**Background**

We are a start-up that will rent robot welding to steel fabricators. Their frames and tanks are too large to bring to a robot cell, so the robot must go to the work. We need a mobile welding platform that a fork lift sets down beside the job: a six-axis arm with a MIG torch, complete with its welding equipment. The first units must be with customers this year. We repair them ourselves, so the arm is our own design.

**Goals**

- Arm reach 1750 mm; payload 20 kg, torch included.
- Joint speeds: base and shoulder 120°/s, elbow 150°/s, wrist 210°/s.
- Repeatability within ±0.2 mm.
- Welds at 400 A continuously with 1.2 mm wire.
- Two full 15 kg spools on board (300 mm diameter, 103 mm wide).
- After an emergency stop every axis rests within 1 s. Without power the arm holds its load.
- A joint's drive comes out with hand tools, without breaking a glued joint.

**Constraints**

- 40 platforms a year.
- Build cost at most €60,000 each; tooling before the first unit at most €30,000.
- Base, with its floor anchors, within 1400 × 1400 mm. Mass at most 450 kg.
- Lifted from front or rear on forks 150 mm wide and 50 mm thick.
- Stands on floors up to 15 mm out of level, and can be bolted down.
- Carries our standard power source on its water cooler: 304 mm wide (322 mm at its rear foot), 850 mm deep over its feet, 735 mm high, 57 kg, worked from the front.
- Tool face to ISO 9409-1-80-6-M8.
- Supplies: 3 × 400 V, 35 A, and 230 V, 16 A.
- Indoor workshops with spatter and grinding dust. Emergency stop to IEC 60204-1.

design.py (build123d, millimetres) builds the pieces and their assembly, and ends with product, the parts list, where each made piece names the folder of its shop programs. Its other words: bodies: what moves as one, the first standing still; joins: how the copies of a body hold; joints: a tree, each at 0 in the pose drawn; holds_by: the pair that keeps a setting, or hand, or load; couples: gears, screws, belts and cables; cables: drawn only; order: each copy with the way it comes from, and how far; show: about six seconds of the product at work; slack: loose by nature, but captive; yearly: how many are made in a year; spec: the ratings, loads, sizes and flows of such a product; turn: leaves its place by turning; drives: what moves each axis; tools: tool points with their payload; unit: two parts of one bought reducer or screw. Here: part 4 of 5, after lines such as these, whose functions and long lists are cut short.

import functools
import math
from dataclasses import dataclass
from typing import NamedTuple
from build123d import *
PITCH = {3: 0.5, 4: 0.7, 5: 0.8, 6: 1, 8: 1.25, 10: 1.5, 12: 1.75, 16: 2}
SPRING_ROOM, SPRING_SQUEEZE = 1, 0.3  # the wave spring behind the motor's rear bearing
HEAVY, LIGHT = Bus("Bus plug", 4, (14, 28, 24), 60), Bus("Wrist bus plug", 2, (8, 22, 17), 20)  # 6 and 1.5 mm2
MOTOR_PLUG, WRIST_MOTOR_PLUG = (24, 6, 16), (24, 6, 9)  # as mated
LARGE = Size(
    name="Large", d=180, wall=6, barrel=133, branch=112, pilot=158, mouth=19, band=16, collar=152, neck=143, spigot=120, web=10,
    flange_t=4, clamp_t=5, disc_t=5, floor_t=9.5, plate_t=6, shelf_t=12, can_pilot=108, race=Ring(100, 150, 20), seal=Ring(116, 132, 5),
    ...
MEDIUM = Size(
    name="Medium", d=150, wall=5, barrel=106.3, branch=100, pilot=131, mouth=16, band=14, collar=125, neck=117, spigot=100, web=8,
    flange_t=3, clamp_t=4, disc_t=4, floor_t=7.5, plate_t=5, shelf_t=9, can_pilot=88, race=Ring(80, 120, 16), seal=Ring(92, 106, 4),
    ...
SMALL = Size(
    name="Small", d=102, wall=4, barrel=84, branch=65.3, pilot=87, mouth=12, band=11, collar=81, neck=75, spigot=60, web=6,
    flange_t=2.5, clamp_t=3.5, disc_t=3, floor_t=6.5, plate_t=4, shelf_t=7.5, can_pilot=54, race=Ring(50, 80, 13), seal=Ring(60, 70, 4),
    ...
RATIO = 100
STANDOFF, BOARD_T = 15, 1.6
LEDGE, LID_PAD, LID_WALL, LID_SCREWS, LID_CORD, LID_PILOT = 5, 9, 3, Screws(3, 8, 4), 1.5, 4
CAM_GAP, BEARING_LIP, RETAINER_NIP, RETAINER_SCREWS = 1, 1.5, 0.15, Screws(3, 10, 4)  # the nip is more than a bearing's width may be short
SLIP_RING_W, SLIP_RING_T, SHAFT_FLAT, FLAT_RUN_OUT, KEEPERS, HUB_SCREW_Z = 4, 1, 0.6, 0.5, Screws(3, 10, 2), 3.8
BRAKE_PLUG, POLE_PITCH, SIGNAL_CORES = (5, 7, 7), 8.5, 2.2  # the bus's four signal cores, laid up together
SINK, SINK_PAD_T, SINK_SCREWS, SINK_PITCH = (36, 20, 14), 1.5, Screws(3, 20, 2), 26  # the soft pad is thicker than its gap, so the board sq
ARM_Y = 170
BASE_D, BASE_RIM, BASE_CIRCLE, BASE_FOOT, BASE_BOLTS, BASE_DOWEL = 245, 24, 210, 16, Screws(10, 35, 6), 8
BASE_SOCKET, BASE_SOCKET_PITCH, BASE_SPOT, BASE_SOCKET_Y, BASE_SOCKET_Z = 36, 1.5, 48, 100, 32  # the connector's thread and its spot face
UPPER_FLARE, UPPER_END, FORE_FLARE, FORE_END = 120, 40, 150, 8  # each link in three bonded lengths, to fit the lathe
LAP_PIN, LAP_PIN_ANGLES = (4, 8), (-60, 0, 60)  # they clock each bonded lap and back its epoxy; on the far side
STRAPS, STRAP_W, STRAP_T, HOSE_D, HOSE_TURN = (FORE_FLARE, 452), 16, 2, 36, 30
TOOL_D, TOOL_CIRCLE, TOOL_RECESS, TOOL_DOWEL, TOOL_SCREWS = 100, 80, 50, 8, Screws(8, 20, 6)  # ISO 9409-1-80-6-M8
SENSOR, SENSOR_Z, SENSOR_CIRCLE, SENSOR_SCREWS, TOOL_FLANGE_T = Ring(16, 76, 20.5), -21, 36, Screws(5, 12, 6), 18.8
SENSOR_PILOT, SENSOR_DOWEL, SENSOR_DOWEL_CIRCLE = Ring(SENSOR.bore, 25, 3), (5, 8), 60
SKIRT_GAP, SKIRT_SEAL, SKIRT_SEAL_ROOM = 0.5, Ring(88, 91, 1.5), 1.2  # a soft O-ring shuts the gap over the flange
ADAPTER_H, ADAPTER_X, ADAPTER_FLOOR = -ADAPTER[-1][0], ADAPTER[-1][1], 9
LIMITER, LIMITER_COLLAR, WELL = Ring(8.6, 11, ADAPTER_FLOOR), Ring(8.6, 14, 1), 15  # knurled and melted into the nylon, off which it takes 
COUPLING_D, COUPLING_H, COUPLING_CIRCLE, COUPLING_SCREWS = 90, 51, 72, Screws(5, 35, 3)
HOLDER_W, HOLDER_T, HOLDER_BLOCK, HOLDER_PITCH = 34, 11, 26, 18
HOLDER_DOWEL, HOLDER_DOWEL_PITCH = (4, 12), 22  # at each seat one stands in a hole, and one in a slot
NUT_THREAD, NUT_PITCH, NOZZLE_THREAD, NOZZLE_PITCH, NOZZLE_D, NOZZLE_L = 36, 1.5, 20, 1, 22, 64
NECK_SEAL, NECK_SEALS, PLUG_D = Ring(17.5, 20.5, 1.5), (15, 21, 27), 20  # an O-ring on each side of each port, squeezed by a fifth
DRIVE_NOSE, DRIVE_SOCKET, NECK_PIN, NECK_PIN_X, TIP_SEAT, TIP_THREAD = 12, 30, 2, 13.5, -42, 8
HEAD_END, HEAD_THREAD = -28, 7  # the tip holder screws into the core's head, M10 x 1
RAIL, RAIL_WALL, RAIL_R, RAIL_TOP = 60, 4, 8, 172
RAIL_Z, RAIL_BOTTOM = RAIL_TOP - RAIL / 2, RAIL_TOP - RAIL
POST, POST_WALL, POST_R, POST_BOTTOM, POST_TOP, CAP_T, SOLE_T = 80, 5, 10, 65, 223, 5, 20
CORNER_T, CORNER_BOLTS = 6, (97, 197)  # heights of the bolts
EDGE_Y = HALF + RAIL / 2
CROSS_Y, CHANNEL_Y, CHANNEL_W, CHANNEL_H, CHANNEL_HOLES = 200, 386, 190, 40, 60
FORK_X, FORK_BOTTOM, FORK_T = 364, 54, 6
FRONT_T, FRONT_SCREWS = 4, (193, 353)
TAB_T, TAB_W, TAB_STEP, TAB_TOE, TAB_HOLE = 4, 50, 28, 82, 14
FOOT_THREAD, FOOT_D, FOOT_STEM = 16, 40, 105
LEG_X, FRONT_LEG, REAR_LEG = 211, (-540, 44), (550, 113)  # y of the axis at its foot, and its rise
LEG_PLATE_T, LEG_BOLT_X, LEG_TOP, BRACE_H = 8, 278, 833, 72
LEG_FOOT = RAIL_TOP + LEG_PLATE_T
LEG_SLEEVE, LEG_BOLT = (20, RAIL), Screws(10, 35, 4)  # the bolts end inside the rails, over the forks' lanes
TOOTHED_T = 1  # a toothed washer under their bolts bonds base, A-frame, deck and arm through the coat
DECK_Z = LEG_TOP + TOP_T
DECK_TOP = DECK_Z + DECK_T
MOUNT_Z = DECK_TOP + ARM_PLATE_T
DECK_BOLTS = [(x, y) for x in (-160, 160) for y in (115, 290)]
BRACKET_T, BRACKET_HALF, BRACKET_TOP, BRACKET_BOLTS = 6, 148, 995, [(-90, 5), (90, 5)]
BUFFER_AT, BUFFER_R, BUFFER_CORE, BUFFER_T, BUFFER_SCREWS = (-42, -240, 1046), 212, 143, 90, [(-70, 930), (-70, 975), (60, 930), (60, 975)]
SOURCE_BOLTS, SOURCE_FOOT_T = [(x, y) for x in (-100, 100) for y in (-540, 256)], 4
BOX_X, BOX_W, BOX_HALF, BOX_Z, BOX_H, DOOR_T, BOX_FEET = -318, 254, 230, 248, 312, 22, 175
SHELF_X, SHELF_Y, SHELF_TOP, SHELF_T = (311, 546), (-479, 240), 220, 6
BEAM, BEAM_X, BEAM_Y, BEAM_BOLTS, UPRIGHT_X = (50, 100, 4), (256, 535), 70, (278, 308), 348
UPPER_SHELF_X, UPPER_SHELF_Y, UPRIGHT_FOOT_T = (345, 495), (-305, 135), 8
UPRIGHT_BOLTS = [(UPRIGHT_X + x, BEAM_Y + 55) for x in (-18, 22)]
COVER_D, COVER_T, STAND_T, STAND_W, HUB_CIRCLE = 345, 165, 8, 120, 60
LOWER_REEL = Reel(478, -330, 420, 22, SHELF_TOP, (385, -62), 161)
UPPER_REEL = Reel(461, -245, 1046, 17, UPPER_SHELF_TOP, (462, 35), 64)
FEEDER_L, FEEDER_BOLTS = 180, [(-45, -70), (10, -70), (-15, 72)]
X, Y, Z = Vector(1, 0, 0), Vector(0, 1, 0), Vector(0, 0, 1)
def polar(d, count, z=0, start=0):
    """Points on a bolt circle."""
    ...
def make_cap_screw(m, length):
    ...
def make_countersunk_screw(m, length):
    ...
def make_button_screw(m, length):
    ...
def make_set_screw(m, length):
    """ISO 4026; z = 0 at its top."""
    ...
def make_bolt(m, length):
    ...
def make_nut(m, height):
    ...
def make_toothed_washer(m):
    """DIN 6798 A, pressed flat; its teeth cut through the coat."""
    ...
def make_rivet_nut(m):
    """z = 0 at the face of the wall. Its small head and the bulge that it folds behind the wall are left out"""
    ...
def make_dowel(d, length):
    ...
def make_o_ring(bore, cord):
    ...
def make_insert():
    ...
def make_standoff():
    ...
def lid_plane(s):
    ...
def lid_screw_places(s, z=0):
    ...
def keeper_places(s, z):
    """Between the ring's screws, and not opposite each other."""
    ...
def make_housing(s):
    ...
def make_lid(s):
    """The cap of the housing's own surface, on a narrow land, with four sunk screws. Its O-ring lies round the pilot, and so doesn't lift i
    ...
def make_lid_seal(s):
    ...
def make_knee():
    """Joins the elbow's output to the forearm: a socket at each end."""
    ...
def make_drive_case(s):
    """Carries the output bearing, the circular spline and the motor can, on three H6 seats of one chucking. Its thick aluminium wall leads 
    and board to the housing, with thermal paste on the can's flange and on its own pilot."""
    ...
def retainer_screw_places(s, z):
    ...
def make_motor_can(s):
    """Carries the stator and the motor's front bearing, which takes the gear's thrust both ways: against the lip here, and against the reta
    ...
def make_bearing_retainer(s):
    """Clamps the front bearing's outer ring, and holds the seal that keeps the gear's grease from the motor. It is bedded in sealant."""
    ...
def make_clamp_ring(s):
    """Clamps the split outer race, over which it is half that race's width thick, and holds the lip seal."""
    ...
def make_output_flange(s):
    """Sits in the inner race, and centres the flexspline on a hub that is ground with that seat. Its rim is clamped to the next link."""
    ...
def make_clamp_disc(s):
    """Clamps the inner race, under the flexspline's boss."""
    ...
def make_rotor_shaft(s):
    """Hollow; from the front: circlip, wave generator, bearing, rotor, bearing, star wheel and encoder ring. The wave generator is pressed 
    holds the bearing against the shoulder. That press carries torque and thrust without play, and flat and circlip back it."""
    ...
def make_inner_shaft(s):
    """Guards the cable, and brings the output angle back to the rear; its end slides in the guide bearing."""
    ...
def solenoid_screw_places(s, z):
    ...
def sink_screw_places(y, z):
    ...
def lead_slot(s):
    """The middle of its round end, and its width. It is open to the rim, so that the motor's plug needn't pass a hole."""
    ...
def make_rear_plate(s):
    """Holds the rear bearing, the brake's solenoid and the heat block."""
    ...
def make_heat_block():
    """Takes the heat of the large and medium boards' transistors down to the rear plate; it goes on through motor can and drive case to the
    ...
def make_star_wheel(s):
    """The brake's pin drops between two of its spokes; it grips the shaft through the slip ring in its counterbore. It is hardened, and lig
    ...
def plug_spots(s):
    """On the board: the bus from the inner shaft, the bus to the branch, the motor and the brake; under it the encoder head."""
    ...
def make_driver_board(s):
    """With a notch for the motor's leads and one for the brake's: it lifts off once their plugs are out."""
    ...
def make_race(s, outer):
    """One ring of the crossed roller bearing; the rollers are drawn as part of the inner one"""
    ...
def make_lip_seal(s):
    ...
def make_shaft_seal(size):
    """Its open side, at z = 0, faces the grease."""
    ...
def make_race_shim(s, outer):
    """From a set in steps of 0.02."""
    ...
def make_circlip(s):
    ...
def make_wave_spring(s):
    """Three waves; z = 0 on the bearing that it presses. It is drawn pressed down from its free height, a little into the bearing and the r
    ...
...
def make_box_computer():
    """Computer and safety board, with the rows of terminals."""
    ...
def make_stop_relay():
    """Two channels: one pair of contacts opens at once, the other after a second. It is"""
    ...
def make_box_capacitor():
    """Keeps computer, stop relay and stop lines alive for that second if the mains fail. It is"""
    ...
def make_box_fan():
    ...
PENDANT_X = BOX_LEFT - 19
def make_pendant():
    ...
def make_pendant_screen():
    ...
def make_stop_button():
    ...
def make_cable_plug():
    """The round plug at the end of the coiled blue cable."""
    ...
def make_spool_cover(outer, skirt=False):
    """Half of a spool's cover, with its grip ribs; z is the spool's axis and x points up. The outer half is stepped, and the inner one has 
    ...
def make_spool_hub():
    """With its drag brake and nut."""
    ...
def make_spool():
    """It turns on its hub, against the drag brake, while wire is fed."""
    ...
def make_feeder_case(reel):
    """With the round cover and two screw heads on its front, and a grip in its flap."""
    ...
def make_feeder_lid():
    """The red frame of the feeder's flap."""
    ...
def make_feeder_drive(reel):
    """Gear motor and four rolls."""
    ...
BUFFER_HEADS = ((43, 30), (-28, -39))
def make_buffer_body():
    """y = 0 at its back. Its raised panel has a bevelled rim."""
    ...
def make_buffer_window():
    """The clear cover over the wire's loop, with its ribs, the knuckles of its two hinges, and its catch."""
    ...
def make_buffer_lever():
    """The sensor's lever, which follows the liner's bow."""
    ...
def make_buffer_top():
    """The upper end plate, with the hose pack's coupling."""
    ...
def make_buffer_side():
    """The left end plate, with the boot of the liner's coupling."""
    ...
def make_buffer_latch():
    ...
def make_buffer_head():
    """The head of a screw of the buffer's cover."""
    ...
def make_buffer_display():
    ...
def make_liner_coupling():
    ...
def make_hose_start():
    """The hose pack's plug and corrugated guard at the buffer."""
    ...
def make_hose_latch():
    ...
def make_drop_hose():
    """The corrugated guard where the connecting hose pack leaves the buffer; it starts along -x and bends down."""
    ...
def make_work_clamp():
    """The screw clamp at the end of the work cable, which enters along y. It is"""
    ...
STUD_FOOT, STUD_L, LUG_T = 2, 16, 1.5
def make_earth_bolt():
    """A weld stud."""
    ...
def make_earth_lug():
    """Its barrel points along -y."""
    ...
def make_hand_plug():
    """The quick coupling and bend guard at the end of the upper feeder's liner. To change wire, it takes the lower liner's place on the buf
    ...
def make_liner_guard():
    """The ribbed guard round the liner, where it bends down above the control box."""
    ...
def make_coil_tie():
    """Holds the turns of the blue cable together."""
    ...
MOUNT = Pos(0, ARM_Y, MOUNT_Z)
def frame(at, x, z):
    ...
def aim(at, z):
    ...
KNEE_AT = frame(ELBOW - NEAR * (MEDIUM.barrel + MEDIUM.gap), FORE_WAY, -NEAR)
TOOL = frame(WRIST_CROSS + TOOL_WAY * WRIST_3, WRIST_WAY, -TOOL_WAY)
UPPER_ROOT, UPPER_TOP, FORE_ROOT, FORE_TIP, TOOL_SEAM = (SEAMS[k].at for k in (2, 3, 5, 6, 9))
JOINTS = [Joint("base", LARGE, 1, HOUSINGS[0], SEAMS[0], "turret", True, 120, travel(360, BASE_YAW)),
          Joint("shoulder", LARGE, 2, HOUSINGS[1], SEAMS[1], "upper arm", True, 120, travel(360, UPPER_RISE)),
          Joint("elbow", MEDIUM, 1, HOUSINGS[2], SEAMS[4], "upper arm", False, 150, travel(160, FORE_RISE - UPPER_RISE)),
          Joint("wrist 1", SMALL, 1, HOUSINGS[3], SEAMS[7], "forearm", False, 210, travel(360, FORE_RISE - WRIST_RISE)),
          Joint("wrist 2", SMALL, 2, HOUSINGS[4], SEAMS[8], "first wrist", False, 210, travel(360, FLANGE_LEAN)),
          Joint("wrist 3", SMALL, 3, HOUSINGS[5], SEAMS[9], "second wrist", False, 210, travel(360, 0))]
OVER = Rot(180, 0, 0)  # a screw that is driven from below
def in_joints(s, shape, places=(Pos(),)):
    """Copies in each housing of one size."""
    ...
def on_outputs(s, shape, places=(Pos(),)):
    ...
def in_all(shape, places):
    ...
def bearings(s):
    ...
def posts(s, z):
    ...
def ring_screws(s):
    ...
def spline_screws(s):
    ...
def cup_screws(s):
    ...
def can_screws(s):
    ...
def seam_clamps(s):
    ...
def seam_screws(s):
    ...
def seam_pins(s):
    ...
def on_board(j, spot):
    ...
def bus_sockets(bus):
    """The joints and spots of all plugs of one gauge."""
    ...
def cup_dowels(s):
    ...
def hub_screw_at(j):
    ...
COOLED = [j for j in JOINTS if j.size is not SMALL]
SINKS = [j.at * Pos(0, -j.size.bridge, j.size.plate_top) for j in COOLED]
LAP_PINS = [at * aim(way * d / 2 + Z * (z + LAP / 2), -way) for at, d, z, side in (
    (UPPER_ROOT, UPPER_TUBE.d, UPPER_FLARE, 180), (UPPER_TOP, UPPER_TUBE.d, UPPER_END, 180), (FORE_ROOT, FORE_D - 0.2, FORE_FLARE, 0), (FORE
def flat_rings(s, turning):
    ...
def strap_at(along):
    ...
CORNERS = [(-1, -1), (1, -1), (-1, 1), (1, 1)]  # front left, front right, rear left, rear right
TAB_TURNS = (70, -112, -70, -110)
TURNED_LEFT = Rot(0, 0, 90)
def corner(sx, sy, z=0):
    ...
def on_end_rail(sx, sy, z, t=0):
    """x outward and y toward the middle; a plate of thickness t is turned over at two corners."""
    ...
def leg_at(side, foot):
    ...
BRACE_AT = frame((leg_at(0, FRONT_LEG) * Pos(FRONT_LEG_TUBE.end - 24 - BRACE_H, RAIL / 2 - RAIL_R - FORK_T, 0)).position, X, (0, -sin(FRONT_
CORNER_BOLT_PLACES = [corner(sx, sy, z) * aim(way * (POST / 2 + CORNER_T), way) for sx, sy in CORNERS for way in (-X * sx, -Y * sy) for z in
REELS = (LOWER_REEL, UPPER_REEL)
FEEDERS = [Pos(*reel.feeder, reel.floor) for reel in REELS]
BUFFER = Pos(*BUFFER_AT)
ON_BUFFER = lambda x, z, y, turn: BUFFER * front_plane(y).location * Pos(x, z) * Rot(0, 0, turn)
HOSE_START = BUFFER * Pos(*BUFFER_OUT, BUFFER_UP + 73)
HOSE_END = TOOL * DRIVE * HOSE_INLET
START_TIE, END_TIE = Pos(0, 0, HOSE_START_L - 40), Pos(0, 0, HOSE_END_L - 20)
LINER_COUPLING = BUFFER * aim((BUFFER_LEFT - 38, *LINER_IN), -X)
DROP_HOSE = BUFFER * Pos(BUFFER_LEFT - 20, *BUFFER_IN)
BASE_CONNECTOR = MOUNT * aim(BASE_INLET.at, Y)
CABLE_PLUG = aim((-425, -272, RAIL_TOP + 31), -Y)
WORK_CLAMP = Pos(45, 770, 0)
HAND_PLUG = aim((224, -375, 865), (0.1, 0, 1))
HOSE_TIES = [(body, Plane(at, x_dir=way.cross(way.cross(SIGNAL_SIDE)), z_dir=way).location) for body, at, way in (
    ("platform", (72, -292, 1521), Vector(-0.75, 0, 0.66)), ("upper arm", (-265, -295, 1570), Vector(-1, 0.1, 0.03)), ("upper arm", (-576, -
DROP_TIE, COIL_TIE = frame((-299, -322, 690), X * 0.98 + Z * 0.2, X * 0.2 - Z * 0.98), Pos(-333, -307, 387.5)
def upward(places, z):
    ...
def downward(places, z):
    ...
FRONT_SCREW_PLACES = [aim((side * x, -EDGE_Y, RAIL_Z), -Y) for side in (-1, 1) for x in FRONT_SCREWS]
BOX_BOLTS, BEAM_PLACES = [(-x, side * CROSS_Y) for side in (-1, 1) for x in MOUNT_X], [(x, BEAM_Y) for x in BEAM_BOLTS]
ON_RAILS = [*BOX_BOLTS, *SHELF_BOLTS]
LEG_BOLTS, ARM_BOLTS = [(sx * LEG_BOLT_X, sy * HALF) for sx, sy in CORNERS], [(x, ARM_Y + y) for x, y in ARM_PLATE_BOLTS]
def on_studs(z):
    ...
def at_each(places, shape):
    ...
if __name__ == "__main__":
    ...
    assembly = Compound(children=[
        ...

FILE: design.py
        *at_each([frame((0, sy * CROSS_Y, RAIL_Z), X * sx, Z) for sx, sy in CORNERS], deburred(make_cross_member())),  # Cross member
        *at_each([frame((0, sy * CHANNEL_Y, RAIL_TOP), -Y * sx, Z) for sx, sy in CORNERS], deburred(make_channel())),  # Channel
        *at_each([frame(X * side * FORK_X, Y * side, X * side) for side in (-1, 1)], deburred(make_fork_guide())),  # Fork guide
        *at_each([frame((0, sy * (EDGE_Y - RAIL_R - FORK_T * (sx != sy)), 0), X * sx, -Y * sx) for sx, sy in CORNERS], make_fork_gusset()),  # Fork gusset
        *at_each([corner(sx, sy) * (frame((0, 0, 0), Y * sy, X * sx) if sx == sy else frame((0, 0, 0), X * sx, Y * sy)) for sx, sy in CORNERS], make_corner_plate()),  # Corner plate
        *at_each([corner(sx, sy) * frame((0, 0, 0), Z, Y * sy if sx == sy else X * sx) for sx, sy in CORNERS], deburred(make_post())),  # Post
        *at_each([corner(*c, POST_TOP - CAP_T) for c in CORNERS], make_post_cap()),  # Post cap
        *at_each([corner(*c, POST_BOTTOM) for c in CORNERS], make_post_sole()),  # Post sole
        *at_each([place * Pos(0, 0, -CORNER_T) for place in CORNER_BOLT_PLACES], make_rivet_nut(10)),  # Post rivet nut
        *at_each(CORNER_BOLT_PLACES, make_bolt(10, 25)),  # Post bolt
        *at_each([*FRONT_SCREW_PLACES, *downward(ON_RAILS, RAIL_TOP), *downward(SOURCE_BOLTS, COOLER_Z), *downward(BEAM_PLACES, DECK_Z)], make_rivet_nut(8)),  # Rail rivet nut
        *at_each(on_studs(0), make_earth_bolt()),  # Earth bolt
        *at_each(on_studs(STUD_FOOT), make_earth_lug()),  # Earth lug
        *at_each(on_studs(STUD_FOOT + LUG_T), make_toothed_washer(8)),  # Earth washer
        *at_each(on_studs(STUD_FOOT + LUG_T + TOOTHED_T), make_nut(8, 6.8)),  # Earth nut
        WORK_CLAMP * make_work_clamp(),  # Work clamp-1
        *at_each([corner(*c) for c in CORNERS], make_foot()),  # Foot
        *at_each([corner(*c, POST_BOTTOM - TAB_T - 14.8) for c in CORNERS], make_nut(FOOT_THREAD, 14.8)),  # Foot nut
        *at_each([corner(*c) * Rot(0, 0, turn) for c, turn in zip(CORNERS, TAB_TURNS)], make_anchor_tab()),  # Anchor tab
        front_plane(-EDGE_Y).location * deburred(make_front_plate()),  # Front plate-1
        *at_each([place * Pos(0, 0, FRONT_T) for place in FRONT_SCREW_PLACES], make_button_screw(8, 16)),  # Front screw
        *at_each([on_end_rail(*c, RAIL_TOP, LEG_PLATE_T) for c in CORNERS], make_leg_plate()),  # Leg plate
        *at_each([leg_at(side, FRONT_LEG) for side in (-1, 1)], make_front_leg()),  # Front leg
        *at_each([leg_at(side, REAR_LEG) for side in (-1, 1)], make_rear_leg()),  # Rear leg
        BRACE_AT * deburred(make_brace()),  # Brace-1
        Pos(0, 0, LEG_TOP) * deburred(make_top_plate()),  # Top plate-1
        *at_each(downward(LEG_BOLTS, LEG_FOOT + TOOTHED_T), make_bolt(*LEG_BOLT[:2])),  # Leg bolt
        *at_each(downward(LEG_BOLTS, LEG_FOOT) + downward(DECK_BOLTS, DECK_TOP), make_toothed_washer(10)),  # Bonding washer
        Pos(0, 0, DECK_Z) * deburred(make_deck()),  # Deck-1
        *at_each(downward(DECK_BOLTS, DECK_TOP + TOOTHED_T), make_bolt(10, 35)),  # Deck bolt
        Pos(0, ARM_Y, DECK_TOP) * deburred(make_arm_plate()),  # Arm plate-1
        *at_each(downward(ARM_BOLTS, MOUNT_Z), make_toothed_washer(12)),  # Arm plate washer
        *at_each(downward(ARM_BOLTS, MOUNT_Z + TOOTHED_T), make_cap_screw(12, 40)),  # Arm plate screw
        TURNED_LEFT * deburred(make_buffer_bracket()),  # Buffer bracket-1
        *at_each(downward(BRACKET_BOLTS, DECK_TOP + BRACKET_T), make_bolt(10, 25)),  # Bracket bolt
        *at_each([Pos(BOX_MID, 0, 0) * Rot(0, 0, side * 90) for side in (-1, 1)], deburred(make_box_bracket())),  # Box bracket
        *at_each(downward(BOX_BOLTS, RAIL_TOP + BOX_FOLD.t), make_bolt(8, 16)),  # Box bracket bolt
        *at_each(downward(SHELF_BOLTS, RAIL_TOP), make_spacer()),  # Spacer
        TURNED_LEFT * deburred(make_lower_shelf()),  # Lower shelf-1
        *at_each(downward(SHELF_BOLTS, SHELF_TOP), make_button_screw(8, 60)),  # Shelf screw
        Pos(0, 0, SHELF_TOP) * make_upright_foot(),  # Upright foot-1
        frame((UPRIGHT_X, BEAM_Y, 0), Z, -X) * make_upright(),  # Upright-1
        Pos(0, BEAM_Y, DECK_Z - BEAM[1] / 2) * deburred(make_beam()),  # Beam-1
        deburred(make_upper_shelf()),  # Upper shelf-1
        *at_each(downward(UPRIGHT_BOLTS, SHELF_TOP + UPRIGHT_FOOT_T), make_cap_screw(6, 14)),  # Upright screw
        *at_each(downward(BEAM_PLACES, DECK_TOP), make_bolt(8, 35)),  # Beam bolt
        deburred(make_stand(LOWER_REEL)),  # Lower stand-1
        deburred(make_stand(UPPER_REEL)),  # Upper stand-1
        *at_each([p for reel in REELS for p in upward(stand_bolts(reel), reel.floor - SHELF_T)], make_cap_screw(8, 14)),  # Stand screw

        make_cooler_case(),  # Cooler case-1
        make_filler_cap(),  # Filler cap-1
        make_sight_glass(),  # Sight glass-1
        make_coolant_tank(),  # Coolant tank-1
        make_coolant_pump(),  # Coolant pump-1
        make_source_case(),  # Source case-1
        make_source_front(),  # Source front-1
        make_display_panel(),  # Display panel-1
        make_display_frame(),  # Display frame-1
        make_screen(),  # Screen-1
        make_display_flap(),  # Display flap-1
        DISPLAY.location * Pos(0, 32, -3) * make_dial(),  # Dial-1
        make_socket_panel(),  # Socket panel-1
        aim((94, SOCKET_Y, 516), -Y) * make_current_socket(),  # Current socket-1
        make_transformer(),  # Transformer-1
        make_inverter(),  # Inverter-1
        *at_each(downward(SOURCE_BOLTS, COOLER_Z + SOURCE_FOOT_T), make_bolt(8, 16)),  # Cooler bolt
        make_control_box(),  # Control box-1
        make_box_door(),  # Box door-1
        make_box_vent(),  # Box vent-1
        make_vent_filter(),  # Vent filter-1
        aim((BOX_X - 7, -BOX_HALF, BOX_TOP - 13), -Y) * make_box_stud(),  # Box stud-1
        make_box_handle(),  # Box handle-1
        make_box_supply(),  # Box supply-1
        make_box_computer(),  # Box computer-1
        make_stop_relay(),  # Stop relay-1
        make_box_capacitor(),  # Box capacitor-1
        make_box_fan(),  # Box fan-1
        make_pendant(),  # Pendant-1
        make_pendant_screen(),  # Pendant screen-1
        aim((PENDANT_X - 43, 70, 531), (-62, 0, 30)) * make_stop_button(),  # Stop button-1
        *at_each(upward([p[:2] for p in BOX_THREADS], BOX_Z - BOX_FOLD.t), make_cap_screw(6, 12)),  # Box screw
        CABLE_PLUG * make_cable_plug(),  # Cable plug-1
        HAND_PLUG * make_hand_plug(),  # Hand plug-1
        reel_frame(LOWER_REEL).location * make_spool_hub(),  # Lower hub-1
        reel_frame(LOWER_REEL).location * make_spool(),  # Lower spool-1
        reel_frame(LOWER_REEL).location * OVER * make_spool_cover(False),  # Lower inner cover-1
        reel_frame(LOWER_REEL).location * make_spool_cover(True),  # Lower outer cover-1
        reel_frame(UPPER_REEL).location * make_spool_hub(),  # Upper hub-1
        reel_frame(UPPER_REEL).location * make_spool(),  # Upper spool-1
        reel_frame(UPPER_REEL).location * OVER * make_spool_cover(False, skirt=True),  # Upper inner cover-1
        reel_frame(UPPER_REEL).location * make_spool_cover(True, skirt=True),  # Upper outer cover-1
        *at_each([reel_frame(reel).location * Pos(p - Z * STAND_T) * OVER for reel in REELS for p in HUB_SCREWS], make_cap_screw(8, 16)),  # Hub screw
        FEEDERS[0] * make_feeder_case(LOWER_REEL),  # Feeder case-1
        FEEDERS[0] * make_feeder_lid(),  # Feeder flap-1
        FEEDERS[0] * make_feeder_drive(LOWER_REEL),  # Feeder drive-1
        FEEDERS[1] * make_feeder_case(UPPER_REEL),  # Upper feeder case-1
        FEEDERS[1] * make_feeder_lid(),  # Upper feeder flap-1
        FEEDERS[1] * make_feeder_drive(UPPER_REEL),  # Upper feeder drive-1
        *at_each([p for reel in REELS for p in upward(feeder_bolts(reel), reel.floor - SHELF_T)], make_cap_screw(6, 16)),  # Feeder screw
        BUFFER * make_buffer_body(),  # Buffer body-1
        BUFFER * make_buffer_window(),  # Buffer window-1
        BUFFER * make_buffer_lever(),  # Buffer lever-1
        BUFFER * make_buffer_top(),  # Buffer top-1
        BUFFER * make_buffer_side(),  # Buffer side-1
        *at_each([ON_BUFFER(114, 40, 8 - BUFFER_T, 45), ON_BUFFER(-40, -112, 8 - BUFFER_T, 45)], make_buffer_latch()),  # Buffer latch
        *at_each([ON_BUFFER(x, z, 14 - BUFFER_T, 0) for x, z in BUFFER_HEADS], make_buffer_head()),  # Buffer cover screw
        ON_BUFFER(40, -38, -BUFFER_T, 44) * make_buffer_display(),  # Buffer display-1
        LINER_COUPLING * make_liner_coupling(),  # Liner coupling-1
        HOSE_START * make_hose_start(),  # Hose start-1
        HOSE_START * make_hose_latch(),  # Hose latch-1
        DROP_HOSE * make_drop_hose(),  # Drop hose-1
        *at_each([aim((x, BUFFER_AT[1] + BRACKET_T, z), Y) for x, z in BUFFER_SCREWS], make_cap_screw(6, 16)),  # Buffer screw

        MOUNT * make_base_flange(),  # Base flange-1
        *at_each([MOUNT * Pos(p - Z * 10) for p in BASE_DOWELS], make_dowel(BASE_DOWEL, 20)),  # Base dowel
        *at_each([MOUNT * Pos(p) for p in polar(BASE_CIRCLE, BASE_BOLTS.count, BASE_FOOT)], make_cap_screw(*BASE_BOLTS[:2])),  # Base screw
        BASE_CONNECTOR * make_base_connector(),  # Base connector-1
        UPPER_ROOT * make_upper_flare(),  # Upper arm flare-1
        UPPER_ROOT * Pos(0, 0, UPPER_FLARE) * make_upper_tube(),  # Upper arm tube-1
        UPPER_TOP * make_upper_end(),  # Upper arm end-1
        KNEE_AT * make_knee(),  # Knee-1
        FORE_ROOT * make_fore_flare(),  # Forearm flare-1
        FORE_ROOT * Pos(0, 0, FORE_FLARE) * make_fore_tube(),  # Forearm tube-1
        FORE_TIP * make_fore_end(),  # Forearm end-1
        *at_each(LAP_PINS, make_dowel(*LAP_PIN)),  # Lap pin
        strap_at(STRAPS[0]) * make_strap(STRAPS[0]),  # Rear strap-1
        strap_at(STRAPS[1]) * make_strap(STRAPS[1]),  # Front strap-1

        *in_joints(LARGE, make_housing(LARGE)),  # Large housing
        *in_joints(LARGE, make_lid(LARGE)),  # Large lid
        *in_joints(LARGE, make_lid_seal(LARGE), [lid_plane(LARGE).location * Pos(0, 0, -LID_PILOT / 2)]),  # Large lid seal
        *in_joints(LARGE, make_drive_case(LARGE)),  # Large drive case
        *in_joints(LARGE, make_motor_can(LARGE)),  # Large motor can
        *in_joints(LARGE, make_bearing_retainer(LARGE)),  # Large bearing retainer
        *in_joints(LARGE, make_shaft_seal(LARGE.rotor_seal), [Pos(0, 0, LARGE.can_z)]),  # Large rotor seal
        *in_joints(LARGE, make_clamp_ring(LARGE)),  # Large clamp ring
        *in_joints(LARGE, make_lip_seal(LARGE)),  # Large lip seal
        *in_joints(LARGE, make_race(LARGE, outer=True)),  # Large outer race
        *in_joints(LARGE, make_race_shim(LARGE, outer=True)),  # Large outer shim
        *in_joints(LARGE, make_circular_spline(LARGE)),  # Large circular spline
        *in_joints(LARGE, make_wave_generator(LARGE)),  # Large wave generator
        *in_joints(LARGE, make_circlip(LARGE)),  # Large circlip
        *in_joints(LARGE, make_stator(LARGE)),  # Large stator
        *in_joints(LARGE, make_rotor(LARGE)),  # Large rotor
        *in_joints(LARGE, make_rotor_shaft(LARGE)),  # Large rotor shaft
        *in_joints(LARGE, make_bearing_ring(LARGE, outer=True), bearings(LARGE)),  # Large bearing outer
        *in_joints(LARGE, make_bearing_ring(LARGE, outer=False), bearings(LARGE)),  # Large bearing inner
        *in_joints(LARGE, make_wave_spring(LARGE), [Pos(0, 0, LARGE.rear_bearing_z + LARGE.bearing.width)]),  # Large wave spring
        *in_joints(LARGE, make_lead_guard(LARGE)),  # Large lead guard
        *in_joints(LARGE, make_rear_plate(LARGE)),  # Large rear plate
        *in_joints(LARGE, make_motor_encoder(LARGE)),  # Large motor encoder
        *in_joints(LARGE, make_star_wheel(LARGE), [Pos(0, 0, LARGE.star_z)]),  # Large star wheel
        *in_joints(LARGE, make_slip_ring(LARGE)),  # Large slip ring
        *in_joints(LARGE, make_shaft_seal(LARGE.bore_seal), [Pos(0, 0, LARGE.shaft_nose)]),  # Large bore seal
        *in_joints(LARGE, make_guide_ring(LARGE, outer=True)),  # Large guide outer
        *on_outputs(LARGE, make_guide_ring(LARGE, outer=False)),  # Large guide inner
        *in_joints(LARGE, make_driver_board(LARGE), [Pos(0, 0, LARGE.board_z)]),  # Large driver board
        *on_outputs(LARGE, make_output_flange(LARGE)),  # Large output flange
        *on_outputs(LARGE, make_race(LARGE, outer=False)),  # Large inner race
        *on_outputs(LARGE, make_race_shim(LARGE, outer=False)),  # Large inner shim
        *on_outputs(LARGE, make_clamp_disc(LARGE)),  # Large clamp disc
        *on_outputs(LARGE, make_flexspline(LARGE)),  # Large flexspline
        *on_outputs(LARGE, make_inner_shaft(LARGE)),  # Large inner shaft
        *on_outputs(LARGE, make_cable_bush(LARGE)),  # Large cable bush
        *on_outputs(LARGE, make_output_encoder(LARGE)),  # Large output encoder
        *ring_screws(LARGE),  # Large ring screw
        *spline_screws(LARGE),  # Large spline screw
        *can_screws(LARGE),  # Large can screw
        *cup_screws(LARGE),  # Large cup screw
        *cup_dowels(LARGE),  # Large cup dowel
        *seam_clamps(LARGE),  # Large seam clamp
        *seam_screws(LARGE),  # Large seam screw
        *seam_pins(LARGE),  # Large seam dowel

        *flat_rings(LARGE, turning=True),  # Large flat ring
        *flat_rings(LARGE, turning=False),  # Large tube ring

        *in_joints(MEDIUM, make_housing(MEDIUM)),  # Medium housing
        *in_joints(MEDIUM, make_lid(MEDIUM)),  # Medium lid
        *in_joints(MEDIUM, make_lid_seal(MEDIUM), [lid_plane(MEDIUM).location * Pos(0, 0, -LID_PILOT / 2)]),  # Medium lid seal
        *in_joints(MEDIUM, make_drive_case(MEDIUM)),  # Medium drive case
        *in_joints(MEDIUM, make_motor_can(MEDIUM)),  # Medium motor can
        *in_joints(MEDIUM, make_bearing_retainer(MEDIUM)),  # Medium bearing retainer
        *in_joints(MEDIUM, make_shaft_seal(MEDIUM.rotor_seal), [Pos(0, 0, MEDIUM.can_z)]),  # Medium rotor seal
        *in_joints(MEDIUM, make_clamp_ring(MEDIUM)),  # Medium clamp ring
        *in_joints(MEDIUM, make_lip_seal(MEDIUM)),  # Medium lip seal
        *in_joints(MEDIUM, make_race(MEDIUM, outer=True)),  # Medium outer race
        *in_joints(MEDIUM, make_race_shim(MEDIUM, outer=True)),  # Medium outer shim
        *in_joints(MEDIUM, make_circular_spline(MEDIUM)),  # Medium circular spline
        *in_joints(MEDIUM, make_wave_generator(MEDIUM)),  # Medium wave generator
        *in_joints(MEDIUM, make_circlip(MEDIUM)),  # Medium circlip
        *in_joints(MEDIUM, make_stator(MEDIUM)),  # Medium stator
        *in_joints(MEDIUM, make_rotor(MEDIUM)),  # Medium rotor
        *in_joints(MEDIUM, make_rotor_shaft(MEDIUM)),  # Medium rotor shaft
        *in_joints(MEDIUM, make_bearing_ring(MEDIUM, outer=True), bearings(MEDIUM)),  # Medium bearing outer
        *in_joints(MEDIUM, make_bearing_ring(MEDIUM, outer=False), bearings(MEDIUM)),  # Medium bearing inner
        *in_joints(MEDIUM, make_wave_spring(MEDIUM), [Pos(0, 0, MEDIUM.rear_bearing_z + MEDIUM.bearing.width)]),  # Medium wave spring
        *in_joints(MEDIUM, make_lead_guard(MEDIUM)),  # Medium lead guard
        *in_joints(MEDIUM, make_rear_plate(MEDIUM)),  # Medium rear plate
        *in_joints(MEDIUM, make_motor_encoder(MEDIUM)),  # Medium motor encoder
        *in_joints(MEDIUM, make_star_wheel(MEDIUM), [Pos(0, 0, MEDIUM.star_z)]),  # Medium star wheel
        *in_joints(MEDIUM, make_slip_ring(MEDIUM)),  # Medium slip ring
        *in_joints(MEDIUM, make_shaft_seal(MEDIUM.bore_seal), [Pos(0, 0, MEDIUM.shaft_nose)]),  # Medium bore seal
        *in_joints(MEDIUM, make_guide_ring(MEDIUM, outer=True)),  # Medium guide outer
        *on_outputs(MEDIUM, make_guide_ring(MEDIUM, outer=False)),  # Medium guide inner
        *in_joints(MEDIUM, make_driver_board(MEDIUM), [Pos(0, 0, MEDIUM.board_z)]),  # Medium driver board
        *on_outputs(MEDIUM, make_output_flange(MEDIUM)),  # Medium output flange
        *on_outputs(MEDIUM, make_race(MEDIUM, outer=False)),  # Medium inner race
        *on_outputs(MEDIUM, make_race_shim(MEDIUM, outer=False)),  # Medium inner shim
        *on_outputs(MEDIUM, make_clamp_disc(MEDIUM)),  # Medium clamp disc
        *on_outputs(MEDIUM, make_flexspline(MEDIUM)),  # Medium flexspline
        *on_outputs(MEDIUM, make_inner_shaft(MEDIUM)),  # Medium inner shaft
        *on_outputs(MEDIUM, make_cable_bush(MEDIUM)),  # Medium cable bush
        *on_outputs(MEDIUM, make_output_encoder(MEDIUM)),  # Medium output encoder
        *ring_screws(MEDIUM),  # Medium ring screw
        *spline_screws(MEDIUM),  # Medium spline screw
        *can_screws(MEDIUM),  # Medium can screw
        *cup_screws(MEDIUM),  # Medium cup screw
        *cup_dowels(MEDIUM),  # Medium cup dowel
        *seam_clamps(MEDIUM),  # Medium seam clamp
        *seam_screws(MEDIUM),  # Medium seam screw
        *seam_pins(MEDIUM),  # Medium seam dowel
        *flat_rings(MEDIUM, turning=True),  # Medium flat ring
        *flat_rings(MEDIUM, turning=False),  # Medium tube ring

        *in_joints(SMALL, make_housing(SMALL)),  # Small housing
        *in_joints(SMALL, make_lid(SMALL)),  # Small lid
        *in_joints(SMALL, make_lid_seal(SMALL), [lid_plane(SMALL).location * Pos(0, 0, -LID_PILOT / 2)]),  # Small lid seal
        *in_joints(SMALL, make_drive_case(SMALL)),  # Small drive case
        *in_joints(SMALL, make_motor_can(SMALL)),  # Small motor can
        *in_joints(SMALL, make_bearing_retainer(SMALL)),  # Small bearing retainer
        *in_joints(SMALL, make_shaft_seal(SMALL.rotor_seal), [Pos(0, 0, SMALL.can_z)]),  # Small rotor seal
        *in_joints(SMALL, make_clamp_ring(SMALL)),  # Small clamp ring
        *in_joints(SMALL, make_lip_seal(SMALL)),  # Small lip seal
        *in_joints(SMALL, make_race(SMALL, outer=True)),  # Small outer race
        *in_joints(SMALL, make_race_shim(SMALL, outer=True)),  # Small outer shim
        *in_joints(SMALL, make_circular_spline(SMALL)),  # Small circular spline
        *in_joints(SMALL, make_wave_generator(SMALL)),  # Small wave generator
        *in_joints(SMALL, make_circlip(SMALL)),  # Small circlip
        *in_joints(SMALL, make_stator(SMALL)),  # Small stator
        *in_joints(SMALL, make_rotor(SMALL)),  # Small rotor
        *in_joints(SMALL, make_rotor_shaft(SMALL)),  # Small rotor shaft
        *in_joints(SMALL, make_bearing_ring(SMALL, outer=True), bearings(SMALL)),  # Small bearing outer
        *in_joints(SMALL, make_bearing_ring(SMALL, outer=False), bearings(SMALL)),  # Small bearing inner
        *in_joints(SMALL, make_wave_spring(SMALL), [Pos(0, 0, SMALL.rear_bearing_z + SMALL.bearing.width)]),  # Small wave spring
        *in_joints(SMALL, make_lead_guard(SMALL)),  # Small lead guard
        *in_joints(SMALL, make_rear_plate(SMALL)),  # Small rear plate
        *in_joints(SMALL, make_motor_encoder(SMALL)),  # Small motor encoder
        *in_joints(SMALL, make_star_wheel(SMALL), [Pos(0, 0, SMALL.star_z)]),  # Small star wheel
        *in_joints(SMALL, make_slip_ring(SMALL)),  # Small slip ring
        *in_joints(SMALL, make_shaft_seal(SMALL.bore_seal), [Pos(0, 0, SMALL.shaft_nose)]),  # Small bore seal
        *in_joints(SMALL, make_guide_ring(SMALL, outer=True)),  # Small guide outer
        *on_outputs(SMALL, make_guide_ring(SMALL, outer=False)),  # Small guide inner
        *in_joints(SMALL, make_driver_board(SMALL), [Pos(0, 0, SMALL.board_z)]),  # Small driver board
        *on_outputs(SMALL, make_output_flange(SMALL)),  # Small output flange
        *on_outputs(SMALL, make_race(SMALL, outer=False)),  # Small inner race
        *on_outputs(SMALL, make_race_shim(SMALL, outer=False)),  # Small inner shim
        *on_outputs(SMALL, make_clamp_disc(SMALL)),  # Small clamp disc
        *on_outputs(SMALL, make_flexspline(SMALL)),  # Small flexspline
        *on_outputs(SMALL, make_inner_shaft(SMALL)),  # Small inner shaft
        *on_outputs(SMALL, make_cable_bush(SMALL)),  # Small cable bush
        *on_outputs(SMALL, make_output_encoder(SMALL)),  # Small output encoder
        *ring_screws(SMALL),  # Small ring screw
        *spline_screws(SMALL),  # Small spline screw
        *can_screws(SMALL),  # Small can screw
        *cup_screws(SMALL),  # Small cup screw
        *cup_dowels(SMALL),  # Small cup dowel
        *seam_clamps(SMALL),  # Small seam clamp
        *seam_screws(SMALL),  # Small seam screw
        *seam_pins(SMALL),  # Small seam dowel
        *flat_rings(SMALL, turning=True),  # Small flat ring
        *flat_rings(SMALL, turning=False),  # Small tube ring

        *in_all(make_cap_screw(*KEEPERS[:2]), lambda s: [Pos(p) * OVER for p in keeper_places(s, s.front)]),  # Keeper screw
        *in_all(make_countersunk_screw(*RETAINER_SCREWS[:2]), lambda s: [Pos(p) * OVER for p in retainer_screw_places(s, s.can_z + 0.14)]),  # Retainer screw
        *at_each(map(hub_screw_at, JOINTS), make_set_screw(3, 3)),  # Encoder screw
        *at_each(SINKS, make_heat_block()),  # Heat block
        *at_each([at * Pos(p) for at in SINKS for p in sink_screw_places(0, SINK[2] - 0.14)], make_countersunk_screw(*SINK_SCREWS[:2])),  # Heat block screw
        *at_each([at * Pos(0, 0, SINK[2]) for at in SINKS], make_heat_pad()),  # Heat pad
        *in_all(make_solenoid(), lambda s: [Pos(0, s.star / 2, s.plate_top)]),  # Brake solenoid
        *in_all(make_brake_pin(), lambda s: [Pos(0, s.star / 2, s.plate_top)]),  # Brake pin
        *in_all(make_cap_screw(3, 6), lambda s: [Pos(p) for p in solenoid_screw_places(s, s.plate_top + 1.5)]),  # Solenoid screw
        *in_all(make_standoff(), lambda s: posts(s, s.plate_top)),  # Standoff
        *in_all(make_cap_screw(3, 6), lambda s: posts(s, s.board_z + BOARD_T)),  # Board screw
        *at_each([on_board(*socket) for socket in bus_sockets(HEAVY)], make_plug(HEAVY.plug)),  # Bus plug
        *at_each([on_board(*socket) for socket in bus_sockets(LIGHT)], make_plug(LIGHT.plug)),  # Wrist bus plug
        *at_each([on_board(j, 2) for j in COOLED], make_plug(MOTOR_PLUG)),  # Motor plug
        *at_each([on_board(j, 2) for j in JOINTS if j not in COOLED], make_plug(WRIST_MOTOR_PLUG)),  # Wrist motor plug
        *at_each([on_board(j, 3) for j in JOINTS], make_plug(BRAKE_PLUG)),  # Brake plug
        *in_all(make_encoder_head(), lambda s: downward(plug_spots(s)[4:], s.board_z)),  # Encoder head
        *in_all(make_cap_screw(*LID_SCREWS[:2]), lambda s: [lid_plane(s).location * Pos(p) for p in lid_screw_places(s, LID_SCREWS.length - LEDGE)]),  # Lid screw

        TOOL_SEAM * make_tool_bracket(),  # Tool bracket-1
        TOOL_SEAM * make_force_sensor(),  # Force sensor-1
        TOOL_SEAM * aim((0, TOOL_D / 2, TOOL_SOCKET_Z), Y) * make_tool_socket(),  # Tool socket-1
        TOOL * make_tool_flange(),  # Tool flange-1
        *at_each([TOOL_SEAM * aim(p - way * 5, -way) for p, way in sensor_threads()], make_cap_screw(*SENSOR_SCREWS[:2])),  # Sensor screw
        *at_each([TOOL_SEAM * Pos(p) for z in (SENSOR_Z - 3.5, SENSOR_END + 3.5 - SENSOR_DOWEL[1]) for p in sensor_dowels(z)], make_dowel(*SENSOR_DOWEL)),  # Sensor dowel
        TOOL_SEAM * Pos(0, 0, SENSOR_END + SKIRT_SEAL_ROOM / 2) * make_o_ring(SKIRT_SEAL.bore, SKIRT_SEAL.width),  # Skirt seal-1
        TOOL * Pos(TOOL_DOWEL_AT[0] - Z * 7.5) * make_dowel(TOOL_DOWEL, 16),  # Tool dowel-1
        TOOL * make_adapter(),  # Adapter-1
        *at_each([TOOL * Pos(p) for p in ADAPTER_SCREWS], make_limiter()),  # Limiter
        *at_each([TOOL * Pos(p - Z * (ADAPTER_FLOOR + LIMITER_COLLAR.width)) * OVER for p in ADAPTER_SCREWS], make_cap_screw(*TOOL_SCREWS[:2])),  # Adapter screw
        *at_each([TOOL * COUPLING_AT * Pos(p) * OVER for p in COUPLING_HOLES], make_insert()),  # Adapter insert
        TOOL * BUTTON_AT.location * make_teach_button(),  # Teach button-1
        TOOL * COUPLING_AT * make_coupling(),  # Collision coupling-1
        TOOL * COUPLING_AT * make_coupling_cone(),  # Coupling cone-1
        *at_each([TOOL * COUPLING_AT * Pos(p - Z * 28) * OVER for p in COUPLING_HOLES], make_cap_screw(*COUPLING_SCREWS[:2])),  # Coupling screw
        TOOL * make_torch_holder(),  # Torch holder-1
        *at_each([TOOL * at * Pos(p - Z * HOLDER_DOWEL[1] / 2) for at, places in ((COUPLING_AT, HOLDER_DOWELS), (DRIVE, DRIVE_DOWELS)) for p in places], make_dowel(*HOLDER_DOWEL)),  # Holder dowel
        *at_each([TOOL * COUPLING_AT * Pos(p - Z * HOLDER_T) * OVER for p in HOLDER_SCREWS], make_cap_screw(6, 20)),  # Holder screw
        TOOL * DRIVE * make_torch_drive(),  # Torch drive-1
        TOOL * DRIVE * make_torch_motor(),  # Torch motor-1
        TOOL * DRIVE * make_torch_cap(),  # Torch cap-1
        TOOL * DRIVE * make_torch_clamp(),  # Torch clamp-1
        HOSE_END * make_hose_end(),  # Hose end-1
        *at_each([TOOL * DRIVE * Pos(p + Z * HOLDER_BLOCK) for p in DRIVE_SCREWS], make_cap_screw(6, 35)),  # Drive screw
        TOOL * DRIVE * make_ferrule(),  # Ferrule-1
        TOOL * DRIVE * make_union_nut(),  # Union nut-1
        TOOL * DRIVE * make_neck(),  # Neck-1
        TOOL * DRIVE * make_neck_sleeve(),  # Neck sleeve-1
        TOOL * DRIVE * make_neck_core(),  # Neck core-1
        TOOL * DRIVE * NECK_TIP * make_tip_holder(),  # Tip holder-1
        TOOL * DRIVE * NECK_TIP * Pos(0, 0, TIP_SEAT) * make_contact_tip(),  # Contact tip-1
        TOOL * DRIVE * NECK_TIP * make_nozzle_seat(),  # Nozzle seat-1
        *at_each([TOOL * DRIVE * Pos(0, 0, COLLAR_TOP), TOOL * DRIVE * NECK_TIP * Pos(0, 0, SEAT_END) * OVER], make_insulator()),  # Insulator
        TOOL * DRIVE * make_current_plug(),  # Current plug-1
        *at_each([TOOL * DRIVE * Pos(0, 0, z) for z in NECK_SEALS], make_o_ring(NECK_SEAL.bore, NECK_SEAL.width)),  # Neck seal
        TOOL * DRIVE * Pos(NECK_PIN_X, 0, COLLAR_Z) * make_dowel(NECK_PIN, 10),  # Neck pin-1
        HOSE_START * START_TIE * make_cable_tie(HOSE_D + 9),  # Start tie-1
        HOSE_END * END_TIE * make_cable_tie(HOSE_D + 3),  # End tie-1
        *at_each([at * Pos(0, 0, -6) for _, at in HOSE_TIES], make_cable_tie(HOSE_D)),  # Hose tie
        DROP_TIE * Pos(0, 0, -6) * make_cable_tie(HOSE_D + 2),  # Drop tie-1
        COIL_TIE * make_coil_tie(),  # Coil tie-1
        make_liner_guard(),  # Liner guard-1
        TOOL * DRIVE * NECK_TIP * make_nozzle(),  # Nozzle-1
    ])


# ================================================================ the product
GREY, DARK_GREY, BLACK, RED, HOUSING_GREY = "#85868c paint", "#605f65 paint", "#15171d paint", "#a82a22 paint", "#7b7b7e paint"
RED_PLASTIC, DARK_PLASTIC, BLACK_PLASTIC, LID_BLUE = "#a82a22 plastic", "#2b2e35 plastic", "black plastic", "#9cc0ee plastic"
STEEL, ALUMINIUM = "mild steel S235", "aluminium 6061-T6"


def xyz(v):
    return [round(c, 4) + 0.0 for c in Vector(v)]


def named(name, first, last=None):
    """Copies 1 to first, or first to last."""
    return [f"{name}-{k}" for k in (range(first, last + 1) if last else range(1, first + 1))]


def made(names, material, finish, **more):
    return {name: {"folder": name.lower().replace(" ", "_").replace("-", "_"), "material": material, "finish": finish, **more} for name in names.split(", ")}


def bought(unit, *parts):
    """The parts of one bought unit: name, finish, grams, and any threads."""
    return {name: {"bought": unit, "finish": finish, "grams": grams, **({"threads": threads} if threads else {})} for name, finish, grams, *threads in parts}


def thread(m, at, way, length, male=False, pitch=None):
    return {"male": male, "d": m, "pitch": pitch or PITCH[m], "from": xyz(at), "to": xyz(Vector(at) + way * length)}


def joint_pieces(s, grams):
    n, g = s.name, dict(zip(("inner", "outer", "spline", "cup", "cam", "stator", "rotor", "ring"), grams))
    ball = f"BEARING {s.bearing_no}" if s is not LARGE else f"ball bearing {s.bearing_no}, 30 x 47 x 9"
    return {
        **made(f"{n} housing", "aluminium A356", HOUSING_GREY), **made(f"{n} lid", "PA12", LID_BLUE), **made(f"{n} drive case", ALUMINIUM, HOUSING_GREY),
        **made(f"{n} seam clamp", "aluminium 7075-T6", "aluminium"),
        **made(f"{n} clamp ring", "steel C45", HOUSING_GREY), **made(f"{n} output flange, {n} clamp disc", "steel C45", "blackened steel"), **made(f"{n} rear plate, {n} motor can, {n} bearing retainer", ALUMINIUM, "aluminium"),
        **made(f"{n} rotor shaft", "alloy steel 42CrMo4", "steel"), **made(f"{n} inner shaft", "steel C45", "steel"), **made(f"{n} star wheel", "steel C45", "blackened steel"),
        **made(f"{n} driver board", "FR4", "green"), **made(f"{n} flat ring, {n} tube ring", "rubber NBR", "black rubber"),
        **bought(f"crossed roller bearing RB {s.race.bore}{s.race.width}, {s.race.bore} x {s.race.d} x {s.race.width}", (f"{n} inner race", "steel", g["inner"]), (f"{n} outer race", "steel", g["outer"])),
        **bought(f"strain wave reducer, cup set size {s.gear}, {RATIO}:1", (f"{n} circular spline", "blackened steel", g["spline"]), (f"{n} wave generator", "steel", g["cam"]),
                 (f"{n} flexspline", "steel", g["cup"], *(thread(s.cup_screws.m, p, Z, s.boss.width) for p in polar(s.cup_circle, s.cup_screws.count, s.cup_z)))),
        **bought(f"frameless motor {s.stator.d} x {s.stator.width}, 48 V, {s.motor_nm} N m", (f"{n} stator", "copper", g["stator"]), (f"{n} rotor", "blackened steel", g["rotor"])),
        **bought(f"magnet ring {s.star} for the motor's encoder", (f"{n} motor encoder", "blackened steel", g["ring"])),
        **bought(f"magnet ring {s.star} on a hub, for the absolute output encoder",
                 (f"{n} output encoder", "blackened steel", 1.5 * g["ring"], thread(3, (s.hub_d / 2, 0, s.board_z + HUB_SCREW_Z), -X, 3))),
        **bought(f"tolerance ring {s.journal} x {SLIP_RING_W}, slips at {s.slip_nm} N m", (f"{n} slip ring", "steel", 1)),
        **bought(f"ball bearing {s.guide_no}-2RS, {s.guide.bore} x {s.guide.d} x {s.guide.width}", (f"{n} guide inner", "steel", 1), (f"{n} guide outer", "steel", 2)),
        **{f"{n} {role} shim": {"bought": f"steel shim ring {size}, picked from a set of 0.1 to 0.5", "finish": "steel"} for role, size in (
            ("outer", f"{s.seal.d - 3} x {s.race.d}"), ("inner", f"{s.race.bore} x {s.seal.bore}"))},
        f"{n} circlip": {"bought": f"circlip DIN 471, {s.journal} x {s.circlip.width}", "finish": "blackened steel", "material": "spring steel", "flexible": True},
        f"{n} wave spring": {"bought": f"wave spring washer for a bearing of {s.bearing.d}, strip {s.spring.t}, free height {s.spring.free}, {s.spring.newtons} N at a height of {SPRING_ROOM}",
                             "finish": "blackened steel", "material": "spring steel", "flexible": True},
        f"{n} lead guard": {"bought": f"silicone edge guard, 1 thick, for a slot of {lead_slot(s)[1]} in {s.plate_t + 2} of plate", "finish": "grey rubber", "material": "silicone"},
        f"{n} cable bush": {"bought": f"rubber cable bush for a hole of {s.tube.bore}", "finish": "black rubber", "material": "rubber NBR"},
        f"{n} bearing inner": {"bought": ball, "finish": "steel"}, f"{n} bearing outer": {"bought": ball, "finish": "steel"},
        **{f"{n} {role} seal": {"bought": "rotary shaft seal {} x {} x {}".format(*size), "finish": "black rubber", "material": "rubber NBR"} for role, size in (
            ("lip", s.seal), ("rotor", s.rotor_seal), ("bore", s.bore_seal))},
        f"{n} lid seal": {"bought": f"ORING {s.window - 3}x{LID_CORD}"},
        **{f"{n} {role} dowel": {"bought": "ISO2338 {}x{}".format(*size)} for role, size in (("seam", s.seam_dowel), ("cup", s.cup_dowel))},
        **{f"{n} {role} screw": {"bought": f"ISO4762 M{screws.m}x{screws.length}"} for role, screws in (
            ("ring", s.ring_screws), ("spline", s.spline_screws), ("can", s.can_screws), ("cup", s.cup_screws), ("seam", s.seam_screws))}}


SOURCE = bought(
    "MIG power source 400 A, 3 x 400 V, on its water cooler",
    ("Cooler case", RED_PLASTIC, 6500), ("Filler cap", "#3d3f46 plastic", 40), ("Sight glass", "#55565a plastic", 20),
    ("Coolant tank", "white plastic", 7000), ("Coolant pump", "aluminium", 6400), ("Source case", RED, 9000), ("Source front", RED_PLASTIC, 2200), ("Display panel", "#3f434b plastic", 500),
    ("Display frame", "#c4cad6 plastic", 60), ("Screen", "#1d2028 plastic", 150), ("Display flap", "clear", 90),
    ("Dial", DARK_PLASTIC, 20), ("Socket panel", BLACK_PLASTIC, 300), ("Current socket", "brass", 34), ("Transformer", "copper", 16000), ("Inverter", "aluminium", 8700))
CONTROL = bought(
    "robot control box, 100 to 240 V in, 48 V and 24 V out, with teach pendant and an emergency stop of category 1",
    ("Control box", "#6f7076 paint", 4900, *(thread(6, p, Z, 9.5) for p in BOX_THREADS)), ("Box door", "#6f7076 paint", 1900), ("Box vent", BLACK_PLASTIC, 120), ("Vent filter", "#c9cbd2 plastic", 10),
    ("Box handle", BLACK_PLASTIC, 120), ("Box supply", "aluminium", 3600), ("Box computer", "green", 1200), ("Box fan", BLACK_PLASTIC, 150),
    ("Stop relay", "yellow plastic", 300), ("Box capacitor", "aluminium", 750), ("Box stud", "chrome", 4),
    ("Pendant", "#23252b plastic", 1500), ("Pendant screen", "#111318 plastic", 270), ("Stop button", "red plastic", 30))
REEL_UNITS = [bought(f"{kind} with drag brake, cover and a full 300 mm spool of 15 kg", (f"{level} hub", BLACK_PLASTIC, 600, *(thread(8, p, Z, 9.5) for p in HUB_SCREWS)),
                     (f"{level} spool", "copper", 15800), (f"{level} inner cover", DARK_PLASTIC, 700), (f"{level} outer cover", DARK_PLASTIC, 700))
              for level, kind in (("Lower", "spool holder"), ("Upper", "skirted spool holder"))]
FEEDER_UNITS = [bought(f"{kind} four-roll MIG feeder, 1 to 25 m/min", (f"{name} case", "#1c1d22 plastic", grams, *(thread(6, (x, y, 0), Z, 11) for x, y in FEEDER_BOLTS)),
                       (f"{name} flap", RED_PLASTIC, 100), (f"{name} drive", "steel", 2900)) for name, kind, grams in (("Feeder", "wide", 2400), ("Upper feeder", "narrow", 1900))]
BUFFER_UNIT = bought(
    "MIG feed buffer with level sensor and couplings",
    ("Buffer body", "#b5382c plastic", 2100, *(thread(6, (x - BUFFER_AT[0], 0, z - BUFFER_AT[2]), -Y, 12) for x, z in BUFFER_SCREWS)), ("Buffer window", "clear", 250), ("Buffer lever", DARK_PLASTIC, 60),
    ("Buffer top", DARK_PLASTIC, 450), ("Buffer side", DARK_PLASTIC, 250), ("Buffer latch", DARK_PLASTIC, 15), ("Buffer display", DARK_PLASTIC, 20), ("Liner coupling", "chrome", 120),
    ("Buffer cover screw", "blackened steel", 3), ("Hose start", "#1b1b20 plastic", 900), ("Hose latch", RED_PLASTIC, 10), ("Drop hose", BLACK_PLASTIC, 300))
TORCH_DRIVE = bought(
    "push-pull torch drive with its hose pack's end",
    ("Torch drive", "#17181d plastic", 900, thread(NUT_THREAD, Z * DRIVE_NOSE, Z, 13, True, NUT_PITCH), *(thread(6, p, -Z, 11) for p in DRIVE_SCREWS)),
    ("Torch motor", "steel", 260), ("Torch cap", RED_PLASTIC, 60), ("Torch clamp", "aluminium", 50), ("Hose end", "#1b1b20 plastic", 350))
NECK_UNIT = bought(
    "water-cooled MIG torch neck, 22 degrees, 400 A at 100% duty",
    ("Neck", "stainless steel", 50), ("Neck sleeve", "white plastic", 12), ("Ferrule", "brass", 80), ("Neck pin", "steel", 0.2), ("Insulator", "#d8d2b8 plastic", 1.3), ("Current plug", "brass", 38),
    ("Neck core", "copper", 110, thread(10, (NECK_TIP * Pos(0, 0, HEAD_END)).position, Plane(NECK_TIP).z_dir, HEAD_THREAD, False, 1)),
    ("Union nut", "black anodised", 30, thread(NUT_THREAD, Z * COLLAR_Z, Z, 16, False, NUT_PITCH)), ("Nozzle seat", "brass", 36, thread(NOZZLE_THREAD, Z * SEAT_END, Z, 10, True, NOZZLE_PITCH)))
SCREWS = {  # those of the frame are class 8.8, and go in with threadlocker
    "ISO4017 M10x25": "Post bolt, Bracket bolt", "ISO4017 M10x35": "Leg bolt, Deck bolt", "ISO4017 M8x16": "Box bracket bolt, Cooler bolt",
    "ISO4017 M8x35": "Beam bolt", "ISO4032 M16": "Foot nut", "ISO7380 M8x16": "Front screw", "ISO7380 M8x60": "Shelf screw",
    "ISO4762 M12x40": "Arm plate screw", "ISO4762 M10x35": "Base screw", "ISO4762 M8x14": "Stand screw", "ISO4762 M8x16": "Hub screw", "ISO4762 M8x20": "Adapter screw", "ISO4762 M6x12": "Box screw",
    "ISO4762 M6x14": "Upright screw", "ISO4762 M6x16": "Feeder screw, Buffer screw", "ISO4762 M6x20": "Holder screw", "ISO4762 M6x35": "Drive screw", "ISO4762 M5x12": "Sensor screw",
    "ISO4762 M5x35": "Coupling screw", "ISO4762 M3x6": "Solenoid screw, Board screw", "ISO4762 M3x8": "Lid screw", "ISO2338 8x20": "Base dowel", "ISO2338 8x16": "Tool dowel",
    "ISO4762 M3x10": "Keeper screw", "ISO4026 M3x3": "Encoder screw", "ISO10642 M3x20": "Heat block screw", "ISO10642 M3x10": "Retainer screw", "ISO2338 4x8": "Lap pin", "ISO2338 5x8": "Sensor dowel", "ORING 88x1.5": "Skirt seal",
    "ISO2338 4x12": "Holder dowel", "ISO4032 M8": "Earth nut", "ORING 17.5x1.5": "Neck seal", "INSERT M5x8": "Adapter insert"}

PIECES = {
    **made("Tray, Tray lip, Inner rail, Side rail, End rail, Rear rail, Leg sleeve, Cross member, Channel, Fork guide, Fork gusset, Corner plate, Leg plate, Front leg, Rear leg, Brace, Top plate", STEEL, GREY),
    **made("Post, Post cap, Post sole, Front plate", STEEL, DARK_GREY), **made("Anchor tab", STEEL, "zinc steel"), **made("Buffer bracket", STEEL, RED), **made("Arm plate", ALUMINIUM, RED),
    **made("Deck, Box bracket, Spacer, Lower shelf, Upright foot, Upright, Beam, Upper shelf, Lower stand, Upper stand", STEEL, BLACK),
    **made("Base flange, Upper arm flare, Upper arm tube, Upper arm end, Forearm flare, Forearm tube, Forearm end, Tool bracket, Tool flange, Torch holder, Heat block", ALUMINIUM, "aluminium"),
    **made("Knee", "aluminium A356", HOUSING_GREY), **made("Adapter", "PA12", "#b5382c paint"),
    **joint_pieces(LARGE, (680, 770, 780, 240, 680, 1600, 750, 25)), **joint_pieces(MEDIUM, (340, 360, 420, 130, 340, 480, 250, 16)), **joint_pieces(SMALL, (130, 140, 100, 40, 95, 160, 80, 9)),
    **SOURCE, **CONTROL, **REEL_UNITS[0], **REEL_UNITS[1], **FEEDER_UNITS[0], **FEEDER_UNITS[1], **BUFFER_UNIT, **TORCH_DRIVE, **NECK_UNIT,
    **bought("levelling foot M16 x 80", ("Foot", "chrome", 240, thread(FOOT_THREAD, Z * FOOT_STEM, -Z, 73, True))),
    **bought("locking solenoid 12 V 3 W; its hardened, spring-loaded 5 mm pin runs in a pegged steel guide and bears 3 kN across", ("Brake solenoid", "zinc steel", 18), ("Brake pin", "steel", 2.8)),
    "Heat pad": {"bought": f"self-adhesive thermal gap pad {SINK[0]} x {SINK[1]} x {SINK_PAD_T}, ultra soft, insulating, 6 W/m K", "finish": "grey rubber", "material": "silicone", "grams": 3},
    **bought("brass standoff M3 x 15, male and female", ("Standoff", "brass", 3, thread(3, (0, 0, 0), -Z, 12, True), thread(3, Z * STANDOFF, -Z, 7))),
    **{bus.name: {"bought": f"keyed board plug with solder legs, side entry and strain relief, 2 power poles {bus.amps} A and 4 signal poles", "finish": BLACK_PLASTIC, "grams": grams} for bus, grams in ((HEAVY, 18), (LIGHT, 5))},
    **bought("keyed board plug with side entry, 3 blades 45 A", ("Motor plug", "yellow plastic", 6)), **bought("keyed board plug with side entry, 3 blades 15 A", ("Wrist motor plug", "yellow plastic", 3)),

    **bought("keyed board plug, 2 poles 3 A", ("Brake plug", "white plastic", 1)), **bought("magnetic encoder head with two tracks, 3.3 V", ("Encoder head", BLACK_PLASTIC, 2)),
    **bought("round power connector, size M40, with an M36 x 1.5 wall thread, 2 power poles 60 A and 4 signal poles",
             ("Base connector", "chrome", 420, thread(BASE_SOCKET, (0, 0, 0), -Z, 10, True, BASE_SOCKET_PITCH))),
    **bought("tool socket M8, 8 poles", ("Tool socket", "chrome", 6, thread(8, (0, 0, 0), -Z, 6, True))),
    **bought("six-axis force and torque sensor with tool board", ("Force sensor", "aluminium", 220, *(thread(SENSOR_SCREWS.m, p, way, 9) for p, way in sensor_threads()))),
    **bought("flanged and knurled compression limiter M8, 11 x 9, to melt in", ("Limiter", "brass", 4)), **bought("push button 16 mm, 24 V", ("Teach button", BLACK_PLASTIC, 10)),
    **bought("magnetic collision coupling with safety switch, lets go at 20 N m", ("Collision coupling", "chrome", 450), ("Coupling cone", "chrome", 300, *(thread(6, p, Z, 12) for p in HOLDER_SCREWS))),
    **bought("tip holder M10 x 1 to M8, with gas ports", ("Tip holder", "brass", 12, thread(10, Z * HEAD_END, Z, HEAD_THREAD - 0.5, True, 1), thread(8, Z * TIP_SEAT, Z, TIP_THREAD + 1))),
    **bought("copper gas nozzle M20 x 1, bore 15", ("Nozzle", "copper", 55, thread(NOZZLE_THREAD, Z * (SEAT_END - 2), Z, 12, False, NOZZLE_PITCH))),
    **bought("contact tip M8 for 1.2 mm wire", ("Contact tip", "copper", 14, thread(8, (0, 0, 0), Z, TIP_THREAD, True))),
    **bought("round cable plug", ("Cable plug", "aluminium", 250)), **bought("quick coupling for a wire liner, with bend guard", ("Hand plug", BLACK_PLASTIC, 180)),
    "Rear strap": {"bought": "hose strap, 16 mm webbing, long", "finish": "black fabric", "material": "fabric", "grams": 15},
    "Front strap": {"bought": "hose strap, 16 mm webbing, short", "finish": "black fabric", "material": "fabric", "grams": 15},
    **{f"{end} tie": {"bought": f"hook-and-loop tie, 12 x {length}", "finish": "black fabric", "material": "fabric", "grams": 2} for end, length in (("Start", 200), ("End", 180), ("Hose", 160), ("Drop", 170))},
    **bought("cable tie 5 x 200", ("Coil tie", BLACK_PLASTIC, 1)), "Liner guard": {"bought": "slit, ribbed hose guard 14 x 22, 350 long", "finish": "black rubber", "material": "rubber NBR", "grams": 70},
